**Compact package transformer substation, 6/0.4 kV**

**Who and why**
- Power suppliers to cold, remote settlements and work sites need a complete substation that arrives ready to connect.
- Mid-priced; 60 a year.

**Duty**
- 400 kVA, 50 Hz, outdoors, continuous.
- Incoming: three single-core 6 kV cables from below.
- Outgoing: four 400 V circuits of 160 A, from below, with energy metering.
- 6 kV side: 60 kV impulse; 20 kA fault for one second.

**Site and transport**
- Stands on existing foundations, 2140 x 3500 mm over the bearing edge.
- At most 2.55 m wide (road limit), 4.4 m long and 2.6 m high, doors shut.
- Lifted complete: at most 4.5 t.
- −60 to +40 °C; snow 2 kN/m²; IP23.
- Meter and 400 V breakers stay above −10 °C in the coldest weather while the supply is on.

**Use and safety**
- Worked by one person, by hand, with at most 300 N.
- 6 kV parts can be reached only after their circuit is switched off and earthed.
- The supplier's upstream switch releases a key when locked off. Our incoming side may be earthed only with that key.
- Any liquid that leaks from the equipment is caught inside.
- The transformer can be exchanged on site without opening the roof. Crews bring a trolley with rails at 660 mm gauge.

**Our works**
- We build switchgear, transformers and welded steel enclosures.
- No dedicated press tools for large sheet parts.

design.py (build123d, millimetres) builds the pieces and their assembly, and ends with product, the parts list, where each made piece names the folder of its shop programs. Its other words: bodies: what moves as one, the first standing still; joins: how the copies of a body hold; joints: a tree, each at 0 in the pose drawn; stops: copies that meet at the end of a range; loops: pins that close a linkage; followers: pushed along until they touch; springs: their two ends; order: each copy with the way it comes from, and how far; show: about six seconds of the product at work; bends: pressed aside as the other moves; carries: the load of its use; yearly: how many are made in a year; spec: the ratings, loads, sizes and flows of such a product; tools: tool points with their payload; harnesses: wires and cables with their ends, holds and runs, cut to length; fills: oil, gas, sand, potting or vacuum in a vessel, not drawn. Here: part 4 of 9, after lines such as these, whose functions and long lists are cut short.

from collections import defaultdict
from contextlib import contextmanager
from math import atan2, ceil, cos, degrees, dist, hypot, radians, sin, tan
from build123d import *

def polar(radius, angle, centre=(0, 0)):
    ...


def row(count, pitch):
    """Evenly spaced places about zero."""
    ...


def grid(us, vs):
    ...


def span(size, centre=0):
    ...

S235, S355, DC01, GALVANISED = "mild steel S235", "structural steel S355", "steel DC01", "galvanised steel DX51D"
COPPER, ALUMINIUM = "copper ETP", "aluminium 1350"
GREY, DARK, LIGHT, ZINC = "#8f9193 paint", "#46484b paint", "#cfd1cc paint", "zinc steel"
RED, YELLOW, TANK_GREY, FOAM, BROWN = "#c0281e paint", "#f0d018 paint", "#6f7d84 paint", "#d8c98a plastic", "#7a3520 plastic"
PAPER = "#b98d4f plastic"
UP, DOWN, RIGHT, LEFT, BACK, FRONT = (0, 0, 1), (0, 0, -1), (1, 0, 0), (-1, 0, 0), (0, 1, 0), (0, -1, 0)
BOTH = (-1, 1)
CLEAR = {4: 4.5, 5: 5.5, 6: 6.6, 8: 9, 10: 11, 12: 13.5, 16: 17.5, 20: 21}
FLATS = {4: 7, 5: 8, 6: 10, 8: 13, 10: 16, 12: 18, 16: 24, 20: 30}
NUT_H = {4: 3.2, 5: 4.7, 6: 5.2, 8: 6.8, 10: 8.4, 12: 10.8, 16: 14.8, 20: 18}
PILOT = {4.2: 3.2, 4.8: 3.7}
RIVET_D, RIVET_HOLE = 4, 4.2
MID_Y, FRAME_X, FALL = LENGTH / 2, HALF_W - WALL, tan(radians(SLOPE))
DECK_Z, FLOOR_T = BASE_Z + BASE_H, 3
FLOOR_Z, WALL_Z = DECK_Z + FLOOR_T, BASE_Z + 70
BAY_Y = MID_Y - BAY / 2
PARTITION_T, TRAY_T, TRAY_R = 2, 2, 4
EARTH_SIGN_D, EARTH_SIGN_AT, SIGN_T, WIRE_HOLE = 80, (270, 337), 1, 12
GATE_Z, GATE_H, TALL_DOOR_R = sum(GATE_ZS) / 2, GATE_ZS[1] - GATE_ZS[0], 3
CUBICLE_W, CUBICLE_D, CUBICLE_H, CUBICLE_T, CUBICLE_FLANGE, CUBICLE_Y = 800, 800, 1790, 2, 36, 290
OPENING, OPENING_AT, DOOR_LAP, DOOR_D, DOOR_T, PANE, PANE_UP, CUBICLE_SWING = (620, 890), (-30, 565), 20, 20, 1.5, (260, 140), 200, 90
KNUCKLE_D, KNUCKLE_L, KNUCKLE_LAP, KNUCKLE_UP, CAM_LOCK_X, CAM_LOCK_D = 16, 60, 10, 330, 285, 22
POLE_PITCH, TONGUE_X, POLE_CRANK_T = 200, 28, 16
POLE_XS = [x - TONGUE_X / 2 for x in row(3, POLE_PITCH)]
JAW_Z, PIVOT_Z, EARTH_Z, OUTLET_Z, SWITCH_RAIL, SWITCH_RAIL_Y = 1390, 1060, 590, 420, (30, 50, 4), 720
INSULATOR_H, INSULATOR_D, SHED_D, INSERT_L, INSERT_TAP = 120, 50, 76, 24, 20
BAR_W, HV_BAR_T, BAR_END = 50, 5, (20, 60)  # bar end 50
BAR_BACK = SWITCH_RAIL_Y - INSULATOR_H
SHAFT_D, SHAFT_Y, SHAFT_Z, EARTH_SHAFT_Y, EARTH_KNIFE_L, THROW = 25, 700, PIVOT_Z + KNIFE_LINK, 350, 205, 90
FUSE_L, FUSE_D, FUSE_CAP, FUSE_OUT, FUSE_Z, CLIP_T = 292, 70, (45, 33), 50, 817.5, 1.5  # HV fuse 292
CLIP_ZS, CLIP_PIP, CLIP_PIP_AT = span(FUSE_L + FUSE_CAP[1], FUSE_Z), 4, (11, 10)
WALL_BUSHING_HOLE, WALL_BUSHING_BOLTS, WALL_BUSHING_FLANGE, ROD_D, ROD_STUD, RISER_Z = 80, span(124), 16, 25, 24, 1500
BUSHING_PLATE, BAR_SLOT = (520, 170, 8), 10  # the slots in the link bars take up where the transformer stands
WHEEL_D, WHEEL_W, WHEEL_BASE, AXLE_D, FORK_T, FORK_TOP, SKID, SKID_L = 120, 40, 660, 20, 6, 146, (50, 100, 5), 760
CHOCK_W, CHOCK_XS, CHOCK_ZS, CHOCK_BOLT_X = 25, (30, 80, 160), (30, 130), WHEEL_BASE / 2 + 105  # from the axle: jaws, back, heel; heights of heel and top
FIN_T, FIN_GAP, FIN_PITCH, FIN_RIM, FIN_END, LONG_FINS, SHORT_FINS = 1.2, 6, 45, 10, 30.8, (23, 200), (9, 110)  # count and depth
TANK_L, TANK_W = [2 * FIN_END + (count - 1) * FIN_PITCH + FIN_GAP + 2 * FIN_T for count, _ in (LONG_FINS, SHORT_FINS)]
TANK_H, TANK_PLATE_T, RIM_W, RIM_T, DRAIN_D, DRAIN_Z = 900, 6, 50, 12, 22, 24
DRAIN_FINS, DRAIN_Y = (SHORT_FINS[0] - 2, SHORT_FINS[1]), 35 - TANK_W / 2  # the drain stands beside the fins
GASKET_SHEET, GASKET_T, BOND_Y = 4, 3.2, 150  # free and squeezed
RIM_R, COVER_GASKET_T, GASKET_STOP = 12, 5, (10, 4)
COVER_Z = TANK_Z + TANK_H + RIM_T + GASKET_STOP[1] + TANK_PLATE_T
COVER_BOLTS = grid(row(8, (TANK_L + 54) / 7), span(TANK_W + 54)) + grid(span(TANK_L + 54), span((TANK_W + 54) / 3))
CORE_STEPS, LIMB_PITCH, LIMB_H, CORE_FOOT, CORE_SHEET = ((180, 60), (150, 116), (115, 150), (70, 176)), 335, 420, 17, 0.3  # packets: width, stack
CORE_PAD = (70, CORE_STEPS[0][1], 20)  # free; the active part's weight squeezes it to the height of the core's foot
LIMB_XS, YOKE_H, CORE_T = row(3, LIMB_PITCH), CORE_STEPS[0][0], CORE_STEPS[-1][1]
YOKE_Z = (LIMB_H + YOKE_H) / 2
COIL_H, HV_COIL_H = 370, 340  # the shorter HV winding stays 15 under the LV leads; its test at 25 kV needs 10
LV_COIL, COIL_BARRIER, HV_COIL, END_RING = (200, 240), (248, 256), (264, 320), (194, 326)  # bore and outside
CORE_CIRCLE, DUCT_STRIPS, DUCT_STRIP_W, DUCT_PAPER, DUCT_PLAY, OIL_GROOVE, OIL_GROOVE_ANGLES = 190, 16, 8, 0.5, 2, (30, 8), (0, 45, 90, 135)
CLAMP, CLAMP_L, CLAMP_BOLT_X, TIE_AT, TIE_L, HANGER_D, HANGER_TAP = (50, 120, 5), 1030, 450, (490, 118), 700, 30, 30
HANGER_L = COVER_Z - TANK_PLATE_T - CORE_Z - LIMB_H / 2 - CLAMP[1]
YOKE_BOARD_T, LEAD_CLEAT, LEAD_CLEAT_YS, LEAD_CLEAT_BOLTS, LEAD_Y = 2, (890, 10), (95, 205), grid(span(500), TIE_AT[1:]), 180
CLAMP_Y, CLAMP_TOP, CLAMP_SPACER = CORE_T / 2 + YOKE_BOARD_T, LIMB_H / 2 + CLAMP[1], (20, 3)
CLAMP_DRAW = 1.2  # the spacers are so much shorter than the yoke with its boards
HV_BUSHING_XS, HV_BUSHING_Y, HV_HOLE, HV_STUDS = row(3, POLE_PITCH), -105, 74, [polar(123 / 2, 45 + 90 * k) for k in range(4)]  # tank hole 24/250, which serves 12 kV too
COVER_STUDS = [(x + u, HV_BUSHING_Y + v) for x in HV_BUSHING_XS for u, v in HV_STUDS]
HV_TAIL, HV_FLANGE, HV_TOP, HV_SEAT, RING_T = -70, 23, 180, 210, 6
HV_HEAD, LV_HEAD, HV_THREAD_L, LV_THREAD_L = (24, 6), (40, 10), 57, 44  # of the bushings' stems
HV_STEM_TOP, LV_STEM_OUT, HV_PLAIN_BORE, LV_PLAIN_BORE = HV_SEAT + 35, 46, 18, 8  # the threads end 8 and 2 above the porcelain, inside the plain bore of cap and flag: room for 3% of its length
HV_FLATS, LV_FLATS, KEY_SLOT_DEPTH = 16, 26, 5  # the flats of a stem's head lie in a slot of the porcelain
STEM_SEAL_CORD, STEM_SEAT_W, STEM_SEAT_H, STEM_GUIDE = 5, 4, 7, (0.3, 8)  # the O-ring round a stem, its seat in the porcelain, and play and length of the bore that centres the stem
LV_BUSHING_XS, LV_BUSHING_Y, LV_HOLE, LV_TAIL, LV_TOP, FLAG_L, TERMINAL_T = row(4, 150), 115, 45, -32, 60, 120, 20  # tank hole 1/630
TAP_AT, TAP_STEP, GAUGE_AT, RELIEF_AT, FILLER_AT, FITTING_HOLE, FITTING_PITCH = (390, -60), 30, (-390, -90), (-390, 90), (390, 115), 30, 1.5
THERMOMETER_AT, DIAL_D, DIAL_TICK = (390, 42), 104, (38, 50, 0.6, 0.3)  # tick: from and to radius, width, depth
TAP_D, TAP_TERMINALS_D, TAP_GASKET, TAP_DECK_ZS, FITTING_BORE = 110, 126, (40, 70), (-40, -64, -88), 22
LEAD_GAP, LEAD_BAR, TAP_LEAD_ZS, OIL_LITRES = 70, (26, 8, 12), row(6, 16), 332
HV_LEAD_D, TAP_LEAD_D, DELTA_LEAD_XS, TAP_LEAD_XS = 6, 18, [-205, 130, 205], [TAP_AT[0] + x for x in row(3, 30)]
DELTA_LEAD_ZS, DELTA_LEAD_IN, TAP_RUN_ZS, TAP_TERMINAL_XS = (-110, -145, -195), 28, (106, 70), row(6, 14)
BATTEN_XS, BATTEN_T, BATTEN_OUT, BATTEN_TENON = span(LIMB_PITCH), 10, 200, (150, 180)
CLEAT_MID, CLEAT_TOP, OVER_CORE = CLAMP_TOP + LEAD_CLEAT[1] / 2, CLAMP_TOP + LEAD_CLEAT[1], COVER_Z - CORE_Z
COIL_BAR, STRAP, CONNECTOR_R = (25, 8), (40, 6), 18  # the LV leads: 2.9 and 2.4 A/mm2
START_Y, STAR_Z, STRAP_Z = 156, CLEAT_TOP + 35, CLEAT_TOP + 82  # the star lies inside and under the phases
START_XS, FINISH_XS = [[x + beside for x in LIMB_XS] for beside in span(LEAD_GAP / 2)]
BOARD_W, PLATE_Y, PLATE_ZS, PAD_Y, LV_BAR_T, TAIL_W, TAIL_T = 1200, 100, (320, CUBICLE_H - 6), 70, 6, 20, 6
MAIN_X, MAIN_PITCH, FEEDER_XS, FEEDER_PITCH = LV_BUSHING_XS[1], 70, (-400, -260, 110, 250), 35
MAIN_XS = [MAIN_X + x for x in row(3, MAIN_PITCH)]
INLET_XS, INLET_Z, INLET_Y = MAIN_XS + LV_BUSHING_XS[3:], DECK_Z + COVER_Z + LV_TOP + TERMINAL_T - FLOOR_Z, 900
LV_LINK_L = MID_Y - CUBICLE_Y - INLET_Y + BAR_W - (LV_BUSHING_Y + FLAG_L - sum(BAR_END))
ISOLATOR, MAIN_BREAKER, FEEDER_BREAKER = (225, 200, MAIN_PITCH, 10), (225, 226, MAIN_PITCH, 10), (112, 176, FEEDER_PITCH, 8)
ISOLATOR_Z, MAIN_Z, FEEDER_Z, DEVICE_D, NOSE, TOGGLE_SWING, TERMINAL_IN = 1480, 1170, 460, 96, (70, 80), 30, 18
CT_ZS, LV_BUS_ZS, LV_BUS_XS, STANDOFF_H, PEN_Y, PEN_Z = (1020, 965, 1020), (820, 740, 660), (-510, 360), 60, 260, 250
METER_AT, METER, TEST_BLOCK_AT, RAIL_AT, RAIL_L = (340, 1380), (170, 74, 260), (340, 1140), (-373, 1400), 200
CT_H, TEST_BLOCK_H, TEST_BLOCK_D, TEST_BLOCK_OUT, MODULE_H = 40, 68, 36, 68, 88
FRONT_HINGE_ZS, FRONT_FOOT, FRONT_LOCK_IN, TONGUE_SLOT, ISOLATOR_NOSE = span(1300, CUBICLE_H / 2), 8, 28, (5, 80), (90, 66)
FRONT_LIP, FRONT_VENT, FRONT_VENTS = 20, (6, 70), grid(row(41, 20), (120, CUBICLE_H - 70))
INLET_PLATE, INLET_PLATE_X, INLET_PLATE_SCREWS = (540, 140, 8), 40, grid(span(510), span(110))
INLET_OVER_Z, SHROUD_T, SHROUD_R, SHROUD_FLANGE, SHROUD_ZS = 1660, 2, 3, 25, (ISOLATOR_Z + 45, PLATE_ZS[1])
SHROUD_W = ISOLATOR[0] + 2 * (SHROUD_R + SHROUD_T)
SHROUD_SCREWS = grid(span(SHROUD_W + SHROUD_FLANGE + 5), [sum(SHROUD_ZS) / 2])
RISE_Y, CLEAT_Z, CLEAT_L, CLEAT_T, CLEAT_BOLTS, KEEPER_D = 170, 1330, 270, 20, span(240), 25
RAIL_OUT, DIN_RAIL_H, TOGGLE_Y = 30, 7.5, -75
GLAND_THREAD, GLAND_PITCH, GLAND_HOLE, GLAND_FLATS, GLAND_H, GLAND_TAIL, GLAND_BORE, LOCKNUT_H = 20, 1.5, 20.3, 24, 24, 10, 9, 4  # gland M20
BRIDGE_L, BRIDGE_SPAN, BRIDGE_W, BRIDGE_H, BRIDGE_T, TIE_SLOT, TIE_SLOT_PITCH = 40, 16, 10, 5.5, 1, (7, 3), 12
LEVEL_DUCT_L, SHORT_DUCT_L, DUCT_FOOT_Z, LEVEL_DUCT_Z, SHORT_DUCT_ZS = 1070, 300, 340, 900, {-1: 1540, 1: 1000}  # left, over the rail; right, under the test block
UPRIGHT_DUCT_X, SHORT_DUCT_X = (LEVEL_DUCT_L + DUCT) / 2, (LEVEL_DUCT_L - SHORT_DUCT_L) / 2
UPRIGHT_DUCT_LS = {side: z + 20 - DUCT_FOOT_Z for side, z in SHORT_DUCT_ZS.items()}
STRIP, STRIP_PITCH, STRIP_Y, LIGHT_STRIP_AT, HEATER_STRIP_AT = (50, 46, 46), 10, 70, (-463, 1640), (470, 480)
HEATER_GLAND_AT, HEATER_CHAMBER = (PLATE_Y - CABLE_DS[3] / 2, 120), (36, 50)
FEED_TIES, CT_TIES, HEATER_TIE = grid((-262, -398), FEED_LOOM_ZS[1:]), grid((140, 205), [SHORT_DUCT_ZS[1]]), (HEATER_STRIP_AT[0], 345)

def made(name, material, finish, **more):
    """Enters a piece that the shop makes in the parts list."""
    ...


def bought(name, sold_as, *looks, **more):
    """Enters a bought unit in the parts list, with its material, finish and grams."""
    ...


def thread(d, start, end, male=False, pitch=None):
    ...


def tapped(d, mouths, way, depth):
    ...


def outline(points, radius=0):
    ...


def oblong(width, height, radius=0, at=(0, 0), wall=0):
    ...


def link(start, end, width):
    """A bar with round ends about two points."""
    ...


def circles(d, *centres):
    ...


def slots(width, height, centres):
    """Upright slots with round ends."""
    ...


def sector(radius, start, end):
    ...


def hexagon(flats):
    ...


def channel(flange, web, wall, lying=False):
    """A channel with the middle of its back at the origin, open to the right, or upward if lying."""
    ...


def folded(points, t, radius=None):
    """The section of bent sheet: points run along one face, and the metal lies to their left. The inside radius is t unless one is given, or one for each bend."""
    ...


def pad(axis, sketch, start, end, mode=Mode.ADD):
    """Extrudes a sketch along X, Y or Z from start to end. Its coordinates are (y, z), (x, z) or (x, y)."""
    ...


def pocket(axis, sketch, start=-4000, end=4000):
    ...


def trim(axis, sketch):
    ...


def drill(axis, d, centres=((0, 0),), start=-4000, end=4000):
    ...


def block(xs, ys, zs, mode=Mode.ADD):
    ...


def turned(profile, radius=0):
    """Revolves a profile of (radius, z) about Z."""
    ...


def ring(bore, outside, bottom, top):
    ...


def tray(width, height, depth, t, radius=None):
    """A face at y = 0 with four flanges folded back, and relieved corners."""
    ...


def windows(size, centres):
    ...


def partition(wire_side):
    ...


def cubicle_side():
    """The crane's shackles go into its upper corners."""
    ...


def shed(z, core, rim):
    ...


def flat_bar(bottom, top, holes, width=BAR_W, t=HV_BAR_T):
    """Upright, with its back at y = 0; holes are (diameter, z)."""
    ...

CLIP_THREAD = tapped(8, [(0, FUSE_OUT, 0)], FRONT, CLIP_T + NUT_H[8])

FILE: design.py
@bought("Fuse clip", "fuse clip DIN 43624 for caps of 45, 200 A, silvered, with backing spring, end stop, nut M8 and locating pip", "phosphor bronze", "tin", flexible=True, threads=CLIP_THREAD)
def make_fuse_clip():
    jaw = FUSE_CAP[0] / 2 - 0.2
    widest, bends = jaw / cos(radians(30)), [2, 2, jaw, 2]
    neck, stop = (widest - 17) / tan(radians(30)), -FUSE_CAP[1] / 2 - 0.5
    half = [(17, FUSE_OUT - CLIP_T), (17, neck), (widest, 0), (17, -neck), (23, -neck - 10)]
    with BuildPart() as clip:
        pad("Z", folded([(-x, y) for x, y in half[::-1]] + half, CLIP_T, bends[::-1] + bends), *span(28))
        pad("X", folded([(FUSE_OUT - CLIP_T, -14), (FUSE_OUT - CLIP_T, stop), (10, stop)], CLIP_T, 2), *span(26))  # end stop
        pad("Y", hexagon(FLATS[8]), FUSE_OUT - CLIP_T - NUT_H[8], FUSE_OUT - CLIP_T)
        pad("Y", circles(CLIP_PIP, CLIP_PIP_AT), FUSE_OUT, FUSE_OUT + 2 * CLIP_T)
        drill("Y", 8)
    return clip.part


@bought("HV fuse", "HV fuse 292, 7.2 kV 80 A, sand filled", "porcelain", "#ece8dc plastic", 2600)
def make_hv_fuse():
    with BuildPart() as fuse:
        pad("Z", circles(FUSE_D), *span(FUSE_L))
        pad("Z", circles(FUSE_CAP[0]), *span(FUSE_L + 2 * FUSE_CAP[1]))
    return fuse.part


BUSHING_IN = CUBICLE_Y + BAR_BACK - BAY_Y - PARTITION_T


@made("Wall bushing rod", COPPER, "copper", threads=[thread(12, (0, 0, z), (0, 0, z + way * ROD_STUD), male=True) for z, way in ((BUSHING_IN, -1), (INSULATOR_H, 1))])
def make_wall_bushing_rod():
    with BuildPart() as rod:
        pad("Z", circles(ROD_D), BUSHING_IN, INSULATOR_H)
        pad("Z", circles(12), BUSHING_IN - ROD_STUD, INSULATOR_H + ROD_STUD)
    return rod.part


@made("Wall bushing", "cast epoxy", BROWN)
def make_wall_bushing():
    end = INSULATOR_H - 5
    with BuildPart() as body:
        turned([(0, -end), (INSULATOR_D / 2, -end), *[p for side in BOTH for z in row(3, 26) for p in shed(side * 68 + z, INSULATOR_D, SHED_D)], (INSULATOR_D / 2, end), (0, end)])
        fillet(body.edges().filter_by(GeomType.CIRCLE), 2)
        pad("Z", oblong(100, 152, 30), 0, WALL_BUSHING_FLANGE)
        drill("Z", ROD_D)
        drill("Z", CLEAR[8], grid([0], WALL_BUSHING_BOLTS))
    return body.part


BUSHING_BOLTS = grid(row(3, POLE_PITCH), WALL_BUSHING_BOLTS)


@made("Bushing plate", S235, LIGHT, threads=tapped(8, [(x, 0, z) for x, z in BUSHING_BOLTS], FRONT, BUSHING_PLATE[2]))
def make_bushing_plate():
    """It stiffens the partition, and takes the bolts that go through the wall bushings' flanges."""
    with BuildPart() as plate:
        pad("Y", oblong(*BUSHING_PLATE[:2], 10), -BUSHING_PLATE[2], 0)
        drill("Y", WALL_BUSHING_HOLE, grid(row(3, POLE_PITCH), [0]))
        drill("Y", 8, BUSHING_BOLTS)
    return plate.part


RISER_RUN = (HV_BUSHING_XS[0] - CUBICLE_W / 2 - POLE_XS[0], RISER_Z - FLOOR_Z - OUTLET_Z)
RISER_Y = BAY_Y + PARTITION_T + INSULATOR_H + HV_BAR_T


@made("HV riser bar", ALUMINIUM, "aluminium")
def make_hv_riser_bar():
    return flat_bar(-20, hypot(*RISER_RUN) + 20, [(CLEAR[12], 0), (CLEAR[10], hypot(*RISER_RUN))])


@made("HV link bar", ALUMINIUM, "aluminium")
def make_hv_link_bar():
    reach, top = MID_Y + HV_BUSHING_Y - RISER_Y, DECK_Z + COVER_Z + HV_SEAT + HV_BAR_T - RISER_Z
    with BuildPart() as bar:
        pad("X", folded([(reach + BAR_END[0], top), (0, top), (0, -BAR_W / 2)], HV_BAR_T, 8), *span(BAR_W))
        pocket("Y", slots(CLEAR[10], CLEAR[10] + BAR_SLOT, [(0, 0)]))
        pocket("Z", slots(CLEAR[12], CLEAR[12] + BAR_SLOT, [(0, reach)]))
    return bar.part


# ---------------------------------------------------------------- Transformer
@made("Roller", S235, "blackened steel")
def make_roller():
    with BuildPart() as roller:
        pad("Y", circles(WHEEL_D), *span(WHEEL_W))
        chamfer(roller.edges().filter_by(GeomType.CIRCLE), 2)
        drill("Y", AXLE_D + 0.5)
    return roller.part


FORK_W = WHEEL_W + 2 + 2 * FORK_T


@made("Roller fork", S235, TANK_GREY)
def make_roller_fork():
    top = FORK_TOP - WHEEL_D / 2
    with BuildPart() as fork:
        pad("X", folded([(FORK_W / 2, -25), (FORK_W / 2, top), (-FORK_W / 2, top), (-FORK_W / 2, -25)], FORK_T, 8), *span(80))
        drill("Y", AXLE_D)
    return fork.part


@made("Roller axle", S235, "steel")
def make_roller_axle():
    with BuildPart() as axle:
        pad("Y", circles(AXLE_D), *span(FORK_W + 2 * FORK_T))
    return axle.part


@made("Skid", S235, TANK_GREY)
def make_skid():
    with BuildPart() as skid:
        pad("Y", channel(*SKID, lying=True), *span(SKID_L))
    return skid.part


@made("Wheel chock", S235, RED)
def make_wheel_chock():
    """It reaches over the roller, and holds the transformer down on the road."""
    (jaws, back, heel), (low, top) = CHOCK_XS, CHOCK_ZS
    with BuildPart() as chock:
        pad("Y", outline([(jaws, 0), (heel, 0), (heel, low), (back, low), (back, top), (jaws, top)]), *span(CHOCK_W))
        fillet(chock.edges().filter_by(Axis.Y).sort_by_distance((back, 0, low))[0], 10)
        drill("Y", WHEEL_D, [(0, WHEEL_D / 2)])
        drill("Z", CLEAR[12], [(CHOCK_BOLT_X - WHEEL_BASE / 2, 0)])
    return chock.part


@made("Tank floor", S235, TANK_GREY)
def make_tank_floor():
    with BuildPart() as floor:
        pad("Z", oblong(TANK_L + 20, TANK_W + 20, 6), -TANK_PLATE_T, 0)
    return floor.part


def fin_wall(length, count, depth, drain=False):
    """The fins end close to floor and rim, and carry the oil's pressure into them."""
    xs = [length / 2 + x for x in row(count, FIN_PITCH)]
    with BuildPart() as wall:
        block((0, length), (0, FIN_T), (0, TANK_H))
        for less, mode in ((0, Mode.ADD), (FIN_T, Mode.SUBTRACT)):
            with Locations(*[(x, 0, TANK_H / 2) for x in xs]):
                Box(FIN_GAP + 2 * (FIN_T - less), depth - less, TANK_H - 2 * (FIN_RIM + less), align=(Align.CENTER, Align.MIN, Align.CENTER), mode=mode)
        if drain:
            drill("Y", DRAIN_D, [(length / 2 - DRAIN_Y, DRAIN_Z)])
    return wall.part


@made("Long fin wall", DC01, TANK_GREY)
def make_long_fin_wall():
    return fin_wall(TANK_L, *LONG_FINS)


@made("Short fin wall", DC01, TANK_GREY)
def make_short_fin_wall():
    return fin_wall(TANK_W, *SHORT_FINS)


@made("Drain fin wall", DC01, TANK_GREY)
def make_drain_fin_wall():
    return fin_wall(TANK_W, *DRAIN_FINS, drain=True)


@bought("Oil drain", "weld-on oil drain device DIN 42551 A22, with plug and cap", S235, ZINC, 400)
def make_oil_drain():
    with BuildPart() as drain:
        pad("Z", circles(34), 0, 40)
        pad("Z", hexagon(36), 40, 65)
        drill("Z", DRAIN_D, end=30)
    return drain.part


def tank_frame(t, hole, opening=True, rim=RIM_W):
    pad("Z", oblong(TANK_L + 2 * rim, TANK_W + 2 * rim, RIM_R), 0, t)
    if opening:
        pocket("Z", oblong(TANK_L - 8, TANK_W - 6, 6))
    drill("Z", hole, COVER_BOLTS)


@made("Tank rim", S235, TANK_GREY)
def make_tank_rim():
    with BuildPart() as rim:
        tank_frame(RIM_T, 10)
    return rim.part


@made("Gasket stop", S235, TANK_GREY)
def make_gasket_stop():
    """The cover is bolted down on it, so that the gasket is squeezed by a fifth."""
    width, t = GASKET_STOP
    with BuildPart() as stop:
        pad("Z", oblong(TANK_L + 2 * RIM_W, TANK_W + 2 * RIM_W, RIM_R, wall=width), 0, t)
    return stop.part


@made("Cover gasket", "rubber NBR", "black rubber")
def make_cover_gasket():
    with BuildPart() as gasket:
        tank_frame(COVER_GASKET_T, CLEAR[10], rim=RIM_W - GASKET_STOP[0] - 2)
    return gasket.part


@made("Tank cover", S235, TANK_GREY)
def make_tank_cover():
    with BuildPart() as cover:
        tank_frame(-TANK_PLATE_T, CLEAR[10], opening=False)
        drill("Z", HV_HOLE, grid(HV_BUSHING_XS, [HV_BUSHING_Y]))
        drill("Z", 10, COVER_STUDS)  # tapped, and seal welded
        drill("Z", LV_HOLE, grid(LV_BUSHING_XS, [LV_BUSHING_Y]))
        drill("Z", FITTING_HOLE, [GAUGE_AT, RELIEF_AT, FILLER_AT, THERMOMETER_AT])
        drill("Z", FITTING_HOLE + 0.5, [TAP_AT])
    return cover.part


@made("Cover lug", S235, TANK_GREY)
def make_cover_lug():
    """Its foot spans two core hangers, so that the core's weight does not bend the cover."""
    foot = TIE_AT[1] + HANGER_D / 2
    right = [(foot, 0), (foot, 15), (30, 60)]
    with BuildPart() as lug:
        pad("X", outline(right + [(-y, z) for y, z in right[::-1]]), *span(12))
        pad("X", circles(80, (0, 45)), *span(12))
        drill("X", 40, [(0, 45)])
    return lug.part


@made("Core hanger", S235, "steel", threads=tapped(12, [(0, 0, 0)], UP, HANGER_TAP))
def make_core_hanger():
    with BuildPart() as hanger:
        pad("Z", circles(HANGER_D), 0, HANGER_L)
        drill("Z", 12, end=HANGER_TAP)
    return hanger.part


CORE_STEEL = "grain-oriented electrical steel"


def packets(axis, mitres):
    """The stepped stack along X or Z, with its ends sheared to that outline."""
    with BuildPart() as stack:
        for width, build in CORE_STEPS:
            pad(axis, oblong(*(width, build)[::1 if axis == "Z" else -1]), *span(TANK_L))
        trim("Y", outline(mitres))
    return stack.part


@made("Outer limb", CORE_STEEL, "steel")
def make_outer_limb():
    half = YOKE_H / 2
    return packets("Z", [(-half, half - YOKE_Z), (half, -half - YOKE_Z), (half, YOKE_Z + half), (-half, YOKE_Z - half)])


@made("Middle limb", CORE_STEEL, "steel")
def make_middle_limb():
    point = [(YOKE_H / 2, LIMB_H / 2), (0, YOKE_Z), (-YOKE_H / 2, LIMB_H / 2)]
    return packets("Z", point + [(-x, -z) for x, z in point])


@made("Core yoke", CORE_STEEL, "steel")
def make_core_yoke():
    half = YOKE_H / 2
    right = [(half, -half), (LIMB_PITCH - half, -half), (LIMB_PITCH + half, half)]
    return packets("X", [(0, 0)] + right + [(-x, z) for x, z in right[::-1]])


@made("Yoke clamp", S235, "steel")
def make_yoke_clamp():
    with BuildPart() as clamp:
        pad("X", channel(*CLAMP), *span(CLAMP_L))
        drill("Y", CLEAR[12], grid(span(2 * CLAMP_BOLT_X), [0]))
        drill("Z", CLEAR[12], grid(span(2 * TIE_AT[0]), [TIE_AT[1] - CLAMP_Y]))
        drill("Z", 5, [(x, y - CLAMP_Y) for x, y in LEAD_CLEAT_BOLTS], start=0)
    return clamp.part


@made("Clamp spacer", S235, "steel")
def make_clamp_spacer():  # the bolts spring the clamps onto it: they press the yoke, and are not bent round its ends
    outside, wall = CLAMP_SPACER
    return ring(outside - 2 * wall, outside, *span(2 * CLAMP_Y - CLAMP_DRAW))


@made("Yoke insulation", "laminated pressboard", PAPER)
def make_yoke_insulation():  # keeps the clamp off the core, which is earthed by one strap only
    with BuildPart() as board:
        block(span(2 * LIMB_PITCH + YOKE_H), (-YOKE_BOARD_T, 0), span(CLAMP[1]))
    return board.part


def lead_cleat(side, leads=()):
    """Lies on an upper yoke clamp, and keeps the leads off the steel and apart in a short circuit."""
    (length, t), (near, far) = LEAD_CLEAT, LEAD_CLEAT_YS
    with BuildPart() as cleat:
        pad("Z", oblong(length, far - near, 10, (0, side * (near + far) / 2)), 0, t)
        drill("Z", CLEAR[5], [(x, side * y) for x, y in LEAD_CLEAT_BOLTS])
        for d, xs in leads:
            drill("Z", d + 1, grid(xs, [side * LEAD_Y]))
    return cleat.part


@made("HV lead cleat", "densified wood", "beech")
def make_hv_lead_cleat():
    with BuildPart() as cleat:
        add(lead_cleat(-1, [(HV_LEAD_D, LIMB_XS + DELTA_LEAD_XS), (TAP_LEAD_D, TAP_LEAD_XS)]))
        for x in BATTEN_XS:
            pocket("Z", link(*[(x, -y) for y in BATTEN_TENON], BATTEN_T + 0.2))
    return cleat.part


@made("Lead batten", "densified wood", "beech")
def make_lead_batten():
    """The delta and tap leads run through it from coil to coil. Its tongues stand in the yoke clamps, with play for pressing the coils, and its tenon in the cleat."""
    (near, far), web, edge = BATTEN_TENON, CLAMP_Y + CLAMP[2], CLAMP_Y + CLAMP[0] + 4
    low, high, top = LIMB_H / 2 + CLAMP[2] + 3, CLAMP_TOP - CLAMP[2] - 3, CLAMP_TOP + LEAD_CLEAT[1]
    points = [(web, -high), (web, -low), (edge, -low), (edge, low), (web, low), (web, high), (edge, high), (edge, CLAMP_TOP),
              (near, CLAMP_TOP), (near, top), (far, top), (far, CLAMP_TOP), (BATTEN_OUT, CLAMP_TOP), (BATTEN_OUT, -high)]
    with BuildPart() as batten:
        pad("X", outline([(-y, z) for y, z in points], 2.5), *span(BATTEN_T))
        drill("X", HV_LEAD_D + 1, grid([-LEAD_Y], DELTA_LEAD_ZS))
        drill("X", TAP_LEAD_D + 1, grid([-LEAD_Y], TAP_RUN_ZS))
    return batten.part


def coil_bar(y, z):
    """From a winding's lead bar out under the yoke clamp, and up through the cleat to a strap at that height."""
    (width, t), foot = COIL_BAR, COIL_H / 2 + 2
    with BuildPart() as bar:
        pad("X", folded([(sum(LV_COIL) / 4 + LEAD_BAR[1] / 2, foot), (y + t / 2, foot), (y + t / 2, z + STRAP[0] / 2)], t), *span(width))
    return bar.part


@made("LV start bar", COPPER, "copper")
def make_lv_start_bar():
    with BuildPart() as bar:
        add(coil_bar(START_Y, STAR_Z))
        drill("Y", CLEAR[10], [(0, STAR_Z)])
    return bar.part


@made("LV finish bar", COPPER, "copper")
def make_lv_finish_bar():
    return coil_bar(LEAD_Y, STRAP_Z)


def lead_strap(bar_xs, bushing_x):
    """It stands on edge, laps those coil bars, and takes the connector of that bushing."""
    width, t = STRAP
    ends = [*span(width, bushing_x), *[edge for x in bar_xs for edge in span(COIL_BAR[0], x)]]
    with BuildPart() as strap:
        block((min(ends), max(ends)), (-t, 0), span(width))
        drill("Y", CLEAR[12], [(bushing_x, 0)])
    return strap.part

@made("Star bar", COPPER, "copper")
def make_star_bar():
    """It is bolted on, as it lies too near the wooden cleat for a torch."""
    with BuildPart() as bar:
        add(lead_strap(START_XS, LV_BUSHING_XS[0]))
        drill("Y", CLEAR[10], grid(START_XS, [0]))
    return bar.part


@made("Phase strap L1", COPPER, "copper")
def make_phase_strap_l1():
    return lead_strap(FINISH_XS[:1], LV_BUSHING_XS[1])


@made("Phase strap L2", COPPER, "copper")
def make_phase_strap_l2():
    return lead_strap(FINISH_XS[1:2], LV_BUSHING_XS[2])


@made("Phase strap L3", COPPER, "copper")
def make_phase_strap_l3():
    return lead_strap(FINISH_XS[2:], LV_BUSHING_XS[3])


CONNECTOR_UNIT = "expansion connector 40 x 6 of copper foils, 630 A, with press-welded ends and one hole 13.5, {} long"


def foil_connector(y, z):
    """From a strap up and over to a stem's head. It yields, so that the bars put no load on the porcelain."""
    (width, t), head = STRAP, OVER_CORE + LV_TAIL - LV_HEAD[1]
    face = y - COIL_BAR[1] / 2 + t
    with BuildPart() as connector:
        pad("X", folded([(face, z - width / 2), (face, head), (LV_BUSHING_Y - LV_HEAD[0] / 2, head)], t, CONNECTOR_R), *span(width))
        drill("Y", CLEAR[12], [(0, z)])
    return connector.part


@bought("Phase connector", CONNECTOR_UNIT.format(145), COPPER, "copper")
def make_phase_connector():
    return foil_connector(LEAD_Y, STRAP_Z)


@bought("Neutral connector", CONNECTOR_UNIT.format(165), COPPER, "copper")
def make_neutral_connector():
    return foil_connector(START_Y, STAR_Z)


@made("LV lead cleat", "densified wood", "beech")
def make_lv_lead_cleat():
    with BuildPart() as cleat:
        add(lead_cleat(1))
        for x, y in grid(START_XS, [START_Y]) + grid(FINISH_XS, [LEAD_Y]):
            pocket("Z", link(*grid(span(COIL_BAR[0], x), [y]), COIL_BAR[1] + 1))
    return cleat.part


@made("Core foot", "rubber NBR", "black rubber")
def make_core_foot():
    """It takes up the tolerance between the core's height and the tank's, so that the cover always comes down on its stop."""
    with BuildPart() as foot:
        pad("Z", oblong(*CORE_PAD[:2], 5), 0, CORE_PAD[2])
    return foot.part


@made("LV winding", "copper winding", "copper")
def make_lv_winding():  # foil, 231 V, 577 A, in star; a lead bar is welded to each end of the foil
    width, t, rise = LEAD_BAR
    with BuildPart() as coil:
        add(ring(*LV_COIL, *span(COIL_H)))
        for x in span(LEAD_GAP / 2):
            block(span(width, x), span(t, sum(LV_COIL) / 4), (COIL_H / 2, COIL_H / 2 + rise))
    return coil.part


@made("Winding barrier", "insulation winding", PAPER)
def make_winding_barrier():
    return ring(*COIL_BARRIER, *span(COIL_H))


@made("HV winding", "copper winding", "#8c3a1e plastic")
def make_hv_winding():  # 6000 V, 22.2 A, in delta; six leads leave at its middle for the taps: 642, 659, 676 (rated), 693 and 710 turns
    with BuildPart() as coil:
        add(ring(*HV_COIL, *span(HV_COIL_H)))
        pad("Y", circles(8, *grid([0], TAP_LEAD_ZS)), -HV_COIL[1] / 2 - 8, 4 - HV_COIL[1] / 2)
    return coil.part


def ladder_duct(bore, outside):
    """Pressboard strips on paper, wrapped once round. They centre the coil, and the oil rises between them."""
    paper = outside - DUCT_PLAY - 2 * DUCT_PAPER
    with BuildPart() as duct:
        with BuildSketch():
            with PolarLocations(outside / 2, DUCT_STRIPS, 180 / DUCT_STRIPS):
                Rectangle(2 * (outside - bore), DUCT_STRIP_W)
            Circle(paper / 2, mode=Mode.INTERSECT)
            Circle(bore / 2 + 0.1, mode=Mode.SUBTRACT)
        extrude(amount=COIL_H / 2, both=True)
        add(ring(paper, paper + 2 * DUCT_PAPER, *span(COIL_H)))
    return duct.part


@bought("Core duct", "pressboard ladder spacer band 4 x 370, 630 long", "laminated pressboard", PAPER)
def make_core_duct():
    return ladder_duct(CORE_CIRCLE, LV_COIL[0])


@bought("LV duct", "pressboard ladder spacer band 3 x 370, 780 long", "laminated pressboard", PAPER)
def make_lv_duct():
    return ladder_duct(LV_COIL[1], COIL_BARRIER[0])


@bought("HV duct", "pressboard ladder spacer band 3 x 370, 830 long", "laminated pressboard", PAPER)
def make_hv_duct():
    return ladder_duct(COIL_BARRIER[1], HV_COIL[0])


@made("Winding end ring", "laminated pressboard", PAPER)
def make_winding_end_ring():
    """Its collar bears on the HV winding. Its grooves lie against the coils, and lead the oil to their ducts."""
    (width, depth), (step, top) = OIL_GROOVE, [(LIMB_H - height) / 2 for height in (COIL_H, HV_COIL_H)]
    with BuildPart() as seat:
        add(ring(*END_RING, 0, top))
        drill("Z", HV_COIL[0], start=step)
        pocket("Z", oblong(LEAD_GAP, END_RING[1], at=(0, END_RING[1] / 2)))  # the LV leads leave here
        for angle in OIL_GROOVE_ANGLES:
            pocket("Z", Rot(0, 0, angle) * oblong(END_RING[1] + 2, width), step - depth, top)
    return seat.part


def stem_bore(d, bore, top):
    """The bore as fired, and at its top the ground guide and the ground seat of the O-ring."""
    play, length = STEM_GUIDE
    drill("Z", bore, end=top - STEM_SEAT_H - length)
    drill("Z", d + play)
    drill("Z", d + 2 * STEM_SEAT_W, start=top - STEM_SEAT_H)


def key_slot(flats, tail):
    """Keeps the stem from turning when its nuts are tightened."""
    pocket("Y", oblong(flats + 1, 2 * KEY_SLOT_DEPTH, at=(0, tail - KEY_SLOT_DEPTH)))


def stem_seal(d):
    """Squeezed by a fifth between the plain stem and the wall of its seat, which it fills to 70%."""
    with BuildPart() as seal:
        Torus((d + STEM_SEAT_W) / 2, STEM_SEAL_CORD / 2, align=(Align.CENTER, Align.CENTER, Align.MIN))
    return seal.part


@bought("HV stem seal", "O-ring 11.5 x 5, cold-resistant NBR", "rubber NBR", "black rubber", 1.3)
def make_hv_stem_seal():
    return stem_seal(12)


@bought("LV stem seal", "O-ring 19.5 x 5, cold-resistant NBR", "rubber NBR", "black rubber", 1.9)
def make_lv_stem_seal():
    return stem_seal(20)


@made("HV porcelain", "porcelain", BROWN)
def make_hv_porcelain():  # bushing 24/250 at its foot and stem, with sheds for 12 kV
    with BuildPart() as body:
        sheds = [p for z in row(4, 30) for p in shed(118 + z, 56, 94)]
        turned([*grid((0, 24), [HV_TAIL - KEY_SLOT_DEPTH]), (35, -25), (35, GASKET_T), (55, GASKET_T), (55, HV_FLANGE), (38, HV_FLANGE), (28, 50), *sheds, (28, HV_TOP), (0, HV_TOP)])
        fillet(body.edges().filter_by(GeomType.CIRCLE), 2)
        stem_bore(12, 15, HV_TOP)
        key_slot(HV_FLATS, HV_TAIL)
    return body.part


@made("HV bushing gasket", "rubber NBR", "black rubber")
def make_hv_bushing_gasket():
    return ring(HV_HOLE, 106, 0, GASKET_SHEET)


@made("HV clamp ring", S235, ZINC)
def make_hv_clamp_ring():
    with BuildPart() as clamp:
        pad("Z", circles(150), 0, RING_T)
        drill("Z", 97)
        drill("Z", CLEAR[10], HV_STUDS)
    return clamp.part


def stem(d, tail, top, head, flats):
    """The winding's lead or connector is brazed to its head."""
    with BuildPart() as rod:
        pad("Z", circles(d), tail, top)
        pad("Z", circles(head[0]) & oblong(flats, 2 * head[0]), tail - head[1], tail)
    return rod.part


@made("HV stem", "brass C260", "brass", threads=[thread(12, (0, 0, HV_STEM_TOP), (0, 0, HV_STEM_TOP - HV_THREAD_L), male=True)])
def make_hv_stem():
    return stem(12, HV_TAIL, HV_STEM_TOP, HV_HEAD, HV_FLATS)


@made("HV bushing cap", "brass C360", "tin", threads=tapped(12, [(0, 0, HV_PLAIN_BORE)], UP, HV_SEAT - HV_TOP - HV_PLAIN_BORE))
def make_hv_bushing_cap():
    with BuildPart() as cap:
        pad("Z", hexagon(45), 0, HV_SEAT - HV_TOP)
        drill("Z", 12)
        drill("Z", 12.5, end=HV_PLAIN_BORE)
    return cap.part


@made("LV porcelain", "porcelain", BROWN)
def make_lv_porcelain():  # bushing 1/630
    with BuildPart() as body:
        turned([(0, -18), (21.5, -18), (21.5, GASKET_T), (35, GASKET_T), (35, 18), (26, 26), *shed(42, 52, 70), (26, LV_TOP), (0, LV_TOP)])
        fillet(body.edges().filter_by(GeomType.CIRCLE), 1.5)
        stem_bore(20, 22, LV_TOP)
    return body.part


@made("LV lower porcelain", "porcelain", BROWN)
def make_lv_lower_porcelain():
    with BuildPart() as body:
        turned([*grid((11, 28), [LV_TAIL - KEY_SLOT_DEPTH]), (35, -20), (35, -TANK_PLATE_T), (23, -TANK_PLATE_T), (23, -21), (11, -21)], 1.5)
        key_slot(LV_FLATS, LV_TAIL)
    return body.part


@made("LV bushing gasket", "rubber NBR", "black rubber")
def make_lv_bushing_gasket():
    return ring(LV_HOLE + 1, 67, 0, GASKET_SHEET)


@made("LV stem", COPPER, "copper", threads=[thread(20, (0, 0, LV_TOP + LV_STEM_OUT), (0, 0, LV_TOP + LV_STEM_OUT - LV_THREAD_L), male=True)])
def make_lv_stem():
    return stem(20, LV_TAIL, LV_TOP + LV_STEM_OUT, LV_HEAD, LV_FLATS)


@made("LV terminal flag", COPPER, "tin", threads=tapped(20, [(0, 0, LV_PLAIN_BORE)], UP, TERMINAL_T - LV_PLAIN_BORE) + tapped(12, [(0, FLAG_L - y, 0) for y in BAR_END], UP, TERMINAL_T))
def make_lv_terminal_flag():
    with BuildPart() as flag:
        block(span(BAR_W), (-BAR_W / 2, FLAG_L), (0, TERMINAL_T))
        drill("Z", 20)
        drill("Z", 20.5, end=LV_PLAIN_BORE)
        drill("Z", 12, [(0, FLAG_L - y) for y in BAR_END])
    return flag.part


FITTING_THREAD = [thread(FITTING_HOLE, (0, 0, 0), (0, 0, -12), male=True, pitch=FITTING_PITCH)]


def fitting(profile, bore_to=None):
    """Screws into the cover on a bonded seal. The oil rises in its bore."""
    with BuildPart() as body:
        pad("Z", circles(FITTING_HOLE), -12, 0)
        pad("Z", hexagon(41), 0, 12)
        turned([(0, 12), *profile, (0, profile[-1][1])])
        if bore_to:
            drill("Z", FITTING_BORE, end=bore_to)
    return body.part


@bought("Oil gauge", "float oil level indicator M30 x 1.5", "PC", "#d9dde0 plastic", 160, threads=FITTING_THREAD)
def make_oil_gauge():
    return fitting([(18, 12), (18, 90), (12, 100)], 90)


@bought("Relief valve", "transformer pressure relief valve 0.35 bar, M30 x 1.5", "brass C360", "brass", 600, threads=FITTING_THREAD)
def make_relief_valve():
    return fitting([(18, 12), (18, 25), (30, 25), (30, 55), (22, 62)], 30)


@bought("Oil filler", "filler neck with cap, M30 x 1.5", S235, ZINC, 550, threads=FITTING_THREAD)
def make_oil_filler():
    return fitting([(17, 12), (17, 110), (22, 110), (22, 132)], 126)


@bought("Oil thermometer", "bimetal dial thermometer 63, 0 to 120 C, in a pocket M30 x 1.5", "stainless steel 304", "stainless", 380, threads=FITTING_THREAD)
def make_oil_thermometer():
    with BuildPart() as body:
        add(fitting([(9, 12), (9, 40), (31.5, 40), (31.5, 55)]))
        pad("Z", circles(12), -100, -12)
        drill("Z", 57, start=53)
    return body.part


@made("Tap dial", "stainless steel 304", "stainless")
def make_tap_dial():  # five taps, 2.5 % apart
    near, far, width, depth = DIAL_TICK
    with BuildPart() as dial:
        add(ring(FITTING_HOLE + 0.5, DIAL_D, 0, SIGN_T))
        for angle in row(5, TAP_STEP):
            pocket("Z", Rot(0, 0, angle) * oblong(far - near, width, at=((near + far) / 2, 0)), SIGN_T - depth, SIGN_T)
    return dial.part


@made("Tap switch gasket", "rubber NBR", "black rubber")
def make_tap_switch_gasket():
    return ring(*TAP_GASKET, 0, GASKET_SHEET)


TAP_SWITCH = "off-circuit rotary tap switch 10 kV 63 A, five places with detent"


@bought("Tap switch", TAP_SWITCH, "PA6-GF30", "#b98d4f plastic", 1300, threads=[thread(FITTING_HOLE, (0, 0, 14), (0, 0, -TANK_PLATE_T), male=True, pitch=FITTING_PITCH)])
def make_tap_switch():
    """A deck for each phase, with its six terminals in a row toward the leads."""
    with BuildPart() as body:
        pad("Z", circles(TAP_D), -100, -TANK_PLATE_T)
        pocket("Z", circles(TAP_GASKET[1] + 6) - circles(TAP_GASKET[0] - 1), -TANK_PLATE_T - GASKET_T, 0)
        pad("Y", circles(8, *grid(TAP_TERMINAL_XS, TAP_DECK_ZS)), -TAP_TERMINALS_D / 2, -TAP_D / 4)
        pad("Z", circles(FITTING_HOLE), -TANK_PLATE_T, 14)
        drill("Z", 14.1, start=-30)
        pocket("Z", sector(20.2, -2 * TAP_STEP - 20, 2 * TAP_STEP + 20), -30, -19.9)
    return body.part


@bought("Tap spindle", TAP_SWITCH, "brass C360", "brass", 90)
def make_tap_spindle():
    with BuildPart() as spindle:
        pad("Z", circles(14), -30, 16)
        pad("Z", sector(20, -20, 20), -30, -20)
        pad("Z", oblong(9, 9), 16, 30)
    return spindle.part


@bought("Tap handle", TAP_SWITCH, "PA6-GF30", "#c0281e plastic", 50)
def make_tap_handle():
    with BuildPart() as handle:
        pad("Z", circles(50), 16, 24)
        pad("Z", link((-24, 0), (34, 0), 16), 24, 44)
        pocket("Z", oblong(9, 9), 16, 30)
    return handle.part


@bought("Tap switch nut", "lock nut M30 x 1.5", "brass C360", "brass", 60, threads=[thread(FITTING_HOLE, (0, 0, 0), (0, 0, 10), pitch=FITTING_PITCH)])
def make_tap_switch_nut():
    with BuildPart() as nut:
        pad("Z", hexagon(41), 0, 10)
        drill("Z", FITTING_HOLE)
    return nut.part


# ---------------------------------------------------------------- LV panel
def terminals(device):
    return grid(row(3, device[2]), span(device[1] - 2 * TERMINAL_IN))


def terminal_z(device, middle, level):
    return middle + level * (device[1] / 2 - TERMINAL_IN)


def nose(device):
    return ISOLATOR_NOSE if device is ISOLATOR else NOSE


def ears(width, x=0, z=0):
    """The two fixing holes beside a device."""
    return [(at, z) for at in span(width + 14, x)]


def device_ears(width):
    pad("Y", link(*ears(width), 12), -4, 0)
    drill("Y", CLEAR[5], ears(width))


DEVICES = [(ISOLATOR, MAIN_X, ISOLATOR_Z), (MAIN_BREAKER, MAIN_X, MAIN_Z)] + [(FEEDER_BREAKER, x, FEEDER_Z) for x in FEEDER_XS]
LV_BUS_BACK, BUS_CLEAT_BOLTS = PLATE_Y - STANDOFF_H, grid(LV_BUS_XS, [LV_BUS_ZS[1] + z for z in CLEAT_BOLTS])
BREAKER_LINK_ZS = (terminal_z(MAIN_BREAKER, MAIN_Z, 1), terminal_z(ISOLATOR, ISOLATOR_Z, -1))
DUCTS = [("Level wiring duct", LEVEL_DUCT_L, (0, LEVEL_DUCT_Z), 0),  # with length, middle and angle on the mounting plate
         *[("Short wiring duct", SHORT_DUCT_L, (side * SHORT_DUCT_X, z), 0) for side, z in SHORT_DUCT_ZS.items()],
         *[(name + " wiring duct", length, (side * UPRIGHT_DUCT_X, DUCT_FOOT_Z + length / 2), 90) for name, (side, length) in zip(("Left", "Right"), UPRIGHT_DUCT_LS.items())]]


@made("LV partition", DC01, LIGHT)
def make_lv_partition():
    with BuildPart() as sheet:
        partition(-1)
        pocket("Y", oblong(INLET_PLATE[0] - 60, INLET_PLATE[1] - 60, 10, (INLET_PLATE_X, FLOOR_Z + INLET_Z)))
        drill("Y", PILOT[4.8], [(INLET_PLATE_X + x, FLOOR_Z + INLET_Z + z) for x, z in INLET_PLATE_SCREWS])
    return sheet.part


@made("Bar inlet plate", "GPO-3 laminate", "#a8322a plastic")
def make_bar_inlet_plate():
    with BuildPart() as plate:
        pad("Y", oblong(*INLET_PLATE[:2], 6), 0, INLET_PLATE[2])
        for x in INLET_XS:
            pocket("Y", link(*[(at, -LV_BAR_T / 2) for at in span(BAR_W, x - INLET_PLATE_X)], LV_BAR_T + 1))
        drill("Y", CLEAR[5], INLET_PLATE_SCREWS)
    return plate.part


@made("LV panel side", DC01, LIGHT)
def make_lv_panel_side():  # drilled for either hand
    with BuildPart() as side:
        cubicle_side()
        pocket("X", oblong(2 * FRONT_LOCK_IN - 6, TONGUE_SLOT[1] + 40, 6, (CUBICLE_FLANGE, 0)), end=0)  # for the front's lock and its tongue
        windows(TONGUE_SLOT, [(DOOR_D + CUBICLE_T - DOOR_T + (TONGUE_SLOT[0] - CUBICLE_D) / 2, 0)])
        drill("Y", CLEAR[10], grid(span(CUBICLE_D - 2 * PEN_Y), [PEN_Z - CUBICLE_H / 2]))
        drill("Y", GLAND_HOLE, [(HEATER_GLAND_AT[0] - CUBICLE_D / 2, HEATER_GLAND_AT[1] - CUBICLE_H / 2)])
    return side.part


@made("LV panel top", DC01, LIGHT)
def make_lv_panel_top():
    with BuildPart() as top:
        block(span(BOARD_W), (0, CUBICLE_D), (0, CUBICLE_T))
        drill("Z", GLAND_HOLE, [(LIGHT_STRIP_AT[0], STRIP_Y)])
    return top.part


@made("LV panel front", DC01, LIGHT)
def make_lv_panel_front():
    """A door, with its rim turned forward for a grip. The disconnector's handle passes its window only when it is off."""
    (left, right), (foot, top), relief = span(BOARD_W + 2 * (DOOR_D + 2 * DOOR_T)), (FRONT_FOOT, FRONT_FOOT + CUBICLE_H), DOOR_T + TALL_DOOR_R
    with BuildPart() as front:
        pad("Z", folded([(right, -FRONT_LIP), (right, 0), (left, 0), (left, -FRONT_LIP)], DOOR_T, TALL_DOOR_R), foot + relief, top - relief)
        pad("X", folded([(-FRONT_LIP, foot), (0, foot), (0, top), (-FRONT_LIP, top)], DOOR_T, TALL_DOOR_R), left + relief, right - relief)
        pocket("Y", slots(*FRONT_VENT, FRONT_VENTS))
        for device, x, z in DEVICES:
            pocket("Y", oblong(*[size + 3 for size in nose(device)], 2, (x, z)))
        pocket("Y", oblong(METER[0] - 37, 103, 4, (METER_AT[0], METER_AT[1] + 40)))
        pocket("Y", oblong(METER[0] + 3, TEST_BLOCK_H + 3, 4, TEST_BLOCK_AT))
        pocket("Y", oblong(194, 47, 1, (RAIL_AT[0] - 4, RAIL_AT[1])))
        drill("Y", CAM_LOCK_D + 0.3, [(BOARD_W / 2 - FRONT_LOCK_IN, CUBICLE_H / 2)])
    return front.part


@made("Mounting plate", GALVANISED, ZINC)
def make_mounting_plate():
    """It reaches the panel's top, and so shuts off the inlet bars behind it."""
    middle = sum(PLATE_ZS) / 2
    screws = [hole for device, x, z in DEVICES for hole in ears(device[0], x, z)] + ears(METER[0], *METER_AT) + [(MAIN_X + x, z) for x, z in SHROUD_SCREWS]
    screws += ears(STRIP[0], *LIGHT_STRIP_AT) + ears(STRIP[0], *HEATER_STRIP_AT)
    rivets = [polar(along, angle, at) for _, length, at, angle in DUCTS for along in duct_rivets(length)]
    with BuildPart() as plate:
        tray(BOARD_W - 2 * CUBICLE_T, PLATE_ZS[1] - PLATE_ZS[0], 30, CUBICLE_T)
        pocket("Y", oblong(ISOLATOR[0], 2 * (PLATE_ZS[1] - INLET_OVER_Z + 40), 6, (MAIN_X, PLATE_ZS[1] - middle)))  # the bars come over here, inside the shroud
        pocket("Y", slots(*FRONT_VENT, [(x, z - middle) for x, z in FRONT_VENTS if z > middle and abs(x - MAIN_X) > ISOLATOR[0]]))
        drill("Y", PILOT[4.8], [(x, z - middle) for x, z in screws])
        drill("Y", RIVET_HOLE, [(x, z - middle) for x, z in rivets])
        windows(TIE_SLOT, [(x, at - middle) for x, z in FEED_TIES + CT_TIES for at in span(TIE_SLOT_PITCH, z)])
        windows(TIE_SLOT[::-1], grid(span(TIE_SLOT_PITCH, HEATER_TIE[0]), [HEATER_TIE[1] - middle]))
        drill("Y", CLEAR[8], [(x, z - middle) for x, z in BUS_CLEAT_BOLTS + [(MAIN_X + x, CLEAT_Z) for x in CLEAT_BOLTS]])
    return plate.part


def device_threads(device):
    return tapped(device[3], [(x, PAD_Y - PLATE_Y, z) for x, z in terminals(device)], BACK, 20)


def device_case(device):
    """With its back at y = 0, and a recess for each terminal."""
    width, height, pitch, d = device
    pad("Y", oblong(width, height, 4), -DEVICE_D, 0)
    pad("Y", oblong(*nose(device), 3), -PLATE_Y - 6, -DEVICE_D)
    for x, z in terminals(device):
        block(span(pitch - 9, x), (-DEVICE_D, PAD_Y - PLATE_Y), span(2 * TERMINAL_IN + 4, z), Mode.SUBTRACT)
    drill("Y", d, terminals(device), end=PAD_Y - PLATE_Y + 20)
    device_ears(width)


def breaker(device):
    with BuildPart() as case:
        device_case(device)
        for room in (circles(20.1), sector(60, 170 - TOGGLE_SWING / 2, 190 + TOGGLE_SWING / 2)):
            pocket("X", Pos(TOGGLE_Y, 0) * room, *span(20.2))
    return case.part


def toggle():
    with BuildPart() as handle:
        pad("X", circles(20), *span(20))
        pad("X", sector(55, 170, 190), *span(20))
    return handle.part


ISOLATOR_UNIT = "knife disconnector 3-pole 400 V 630 A, enclosed, with detent"
MAIN_UNIT, FEEDER_UNIT = [f"moulded-case circuit breaker 3-pole 400 V {rating}" for rating in ("630 A, 25 kA", "160 A, 25 kA")]


@bought("Disconnector", ISOLATOR_UNIT, "BMC", "#3a3c3f plastic", 5200, threads=device_threads(ISOLATOR))
def make_disconnector():
    with BuildPart() as case:
        device_case(ISOLATOR)
        drill("Y", 16.1, end=-80)
        pocket("Y", sector(20.2, 70, 110 + THROW), -90.1, -80)
    return case.part


@bought("Disconnector handle", ISOLATOR_UNIT, "PA6-GF30", "#c0281e plastic", 80)
def make_disconnector_handle():
    with BuildPart() as handle:
        pad("Y", circles(16), -PLATE_Y - 7, -80)
        pad("Y", sector(20, 70, 110), -90, -80)
        pad("Y", circles(36), -PLATE_Y - 16, -PLATE_Y - 7)
        pad("Y", link((0, -9), (0, 35), 18), -PLATE_Y - 42, -PLATE_Y - 16)
    return handle.part


@bought("Main breaker", MAIN_UNIT, "BMC", "#66717a plastic", 6500, threads=device_threads(MAIN_BREAKER))
def make_main_breaker():
    return breaker(MAIN_BREAKER)


@bought("Main breaker toggle", MAIN_UNIT, "PA6-GF30", "#c0281e plastic", 22)
def make_main_breaker_toggle():
    return toggle()


@bought("Feeder breaker", FEEDER_UNIT, "BMC", "#66717a plastic", 2600, threads=device_threads(FEEDER_BREAKER))
def make_feeder_breaker():
    return breaker(FEEDER_BREAKER)


@bought("Feeder breaker toggle", FEEDER_UNIT, "PA6-GF30", "#c0281e plastic", 22)
def make_feeder_breaker_toggle():
    return toggle()


@made("LV inlet bar", COPPER, "copper")
def make_lv_inlet_bar():
    """From the partition, up behind the mounting plate and through the notch in its top edge to the disconnector."""
    start = terminal_z(ISOLATOR, ISOLATOR_Z, 1)
    top, behind, low, end = INLET_OVER_Z - start, RISE_Y - PAD_Y, INLET_Z - LV_BAR_T - start, INLET_Y - PAD_Y
    with BuildPart() as bar:
        pad("X", folded([(0, -TERMINAL_IN), (0, top), (behind, top), (behind, low), (end, low)], LV_BAR_T, 8), *span(BAR_W))
        drill("Y", CLEAR[10], end=1)
        drill("Z", CLEAR[12], [(0, end - BAR_W / 2)])
    return bar.part


@made("Inlet shroud", "PC V0", "clear")
def make_inlet_shroud():
    """It covers the inlet bars and their terminals, which stay live with the disconnector off. The disconnector's case shuts its foot, and the panel's top its head."""
    right = [(SHROUD_W / 2, -DEVICE_D - SHROUD_T), (SHROUD_W / 2, -SHROUD_T), (SHROUD_W / 2 + SHROUD_FLANGE, -SHROUD_T)]
    with BuildPart() as shroud:
        pad("Z", folded([(-x, y) for x, y in right[::-1]] + right, SHROUD_T, SHROUD_R), *SHROUD_ZS)
        drill("Y", CLEAR[5], SHROUD_SCREWS)
    return shroud.part


CLEAT_D, CLEAT_GROOVE, LV_BUS_PITCH = RISE_Y + LV_BAR_T - PLATE_Y - CUBICLE_T, BAR_W + 0.5, LV_BUS_ZS[0] - LV_BUS_ZS[1]


def bar_cleat(depth, pitch):
    with BuildPart() as cleat:
        block(span(CLEAT_L), (0, depth), span(CLEAT_T))
        for x in row(3, pitch):
            block(span(CLEAT_GROOVE, x), (depth - LV_BAR_T, depth), span(CLEAT_T), Mode.SUBTRACT)
        drill("Y", CLEAR[8], grid(CLEAT_BOLTS, [0]))
    return cleat.part


@made("Bar cleat", "GPO-3 laminate", "#a8322a plastic")
def make_bar_cleat():
    """Keeps the three inlet bars apart against the 2.6 kN a metre of a short circuit."""
    return bar_cleat(CLEAT_D, MAIN_PITCH)


@made("Busbar standoff", "GPO-3 laminate", "#a8322a plastic")
def make_busbar_standoff():
    return bar_cleat(STANDOFF_H + LV_BAR_T, LV_BUS_PITCH)


@made("Cleat keeper", "GPO-3 laminate", "#a8322a plastic", threads=tapped(8, [(x, 0, 0) for x in CLEAT_BOLTS], BACK, KEEPER_D))
def make_cleat_keeper():
    with BuildPart() as keeper:
        block(span(CLEAT_L), (0, KEEPER_D), span(CLEAT_T))
        drill("Y", 8, grid(CLEAT_BOLTS, [0]))
    return keeper.part


def lv_link_bar(shift):
    """Lies flat from a transformer flag to its inlet bar."""
    middle = [(0, 0), (0, 90), (shift, LV_LINK_L - 90), (shift, LV_LINK_L)] if shift else [(0, 0), (0, LV_LINK_L)]
    with BuildPart() as bar:
        pad("Z", outline([(x + side * BAR_W / 2, y) for side in BOTH for x, y in middle[::side]]), *span(LV_BAR_T))
        drill("Z", CLEAR[12], grid([0], BAR_END))
        pocket("Z", slots(CLEAR[12], CLEAR[12] + BAR_SLOT, [(shift, LV_LINK_L - BAR_W / 2)]))
    return bar.part


@made("Straight LV link bar", COPPER, "copper")
def make_straight_lv_link_bar():
    return lv_link_bar(0)


@made("Cranked LV link bar", COPPER, "copper")
def make_cranked_lv_link_bar():
    return lv_link_bar(MAIN_XS[0] - LV_BUSHING_XS[0])
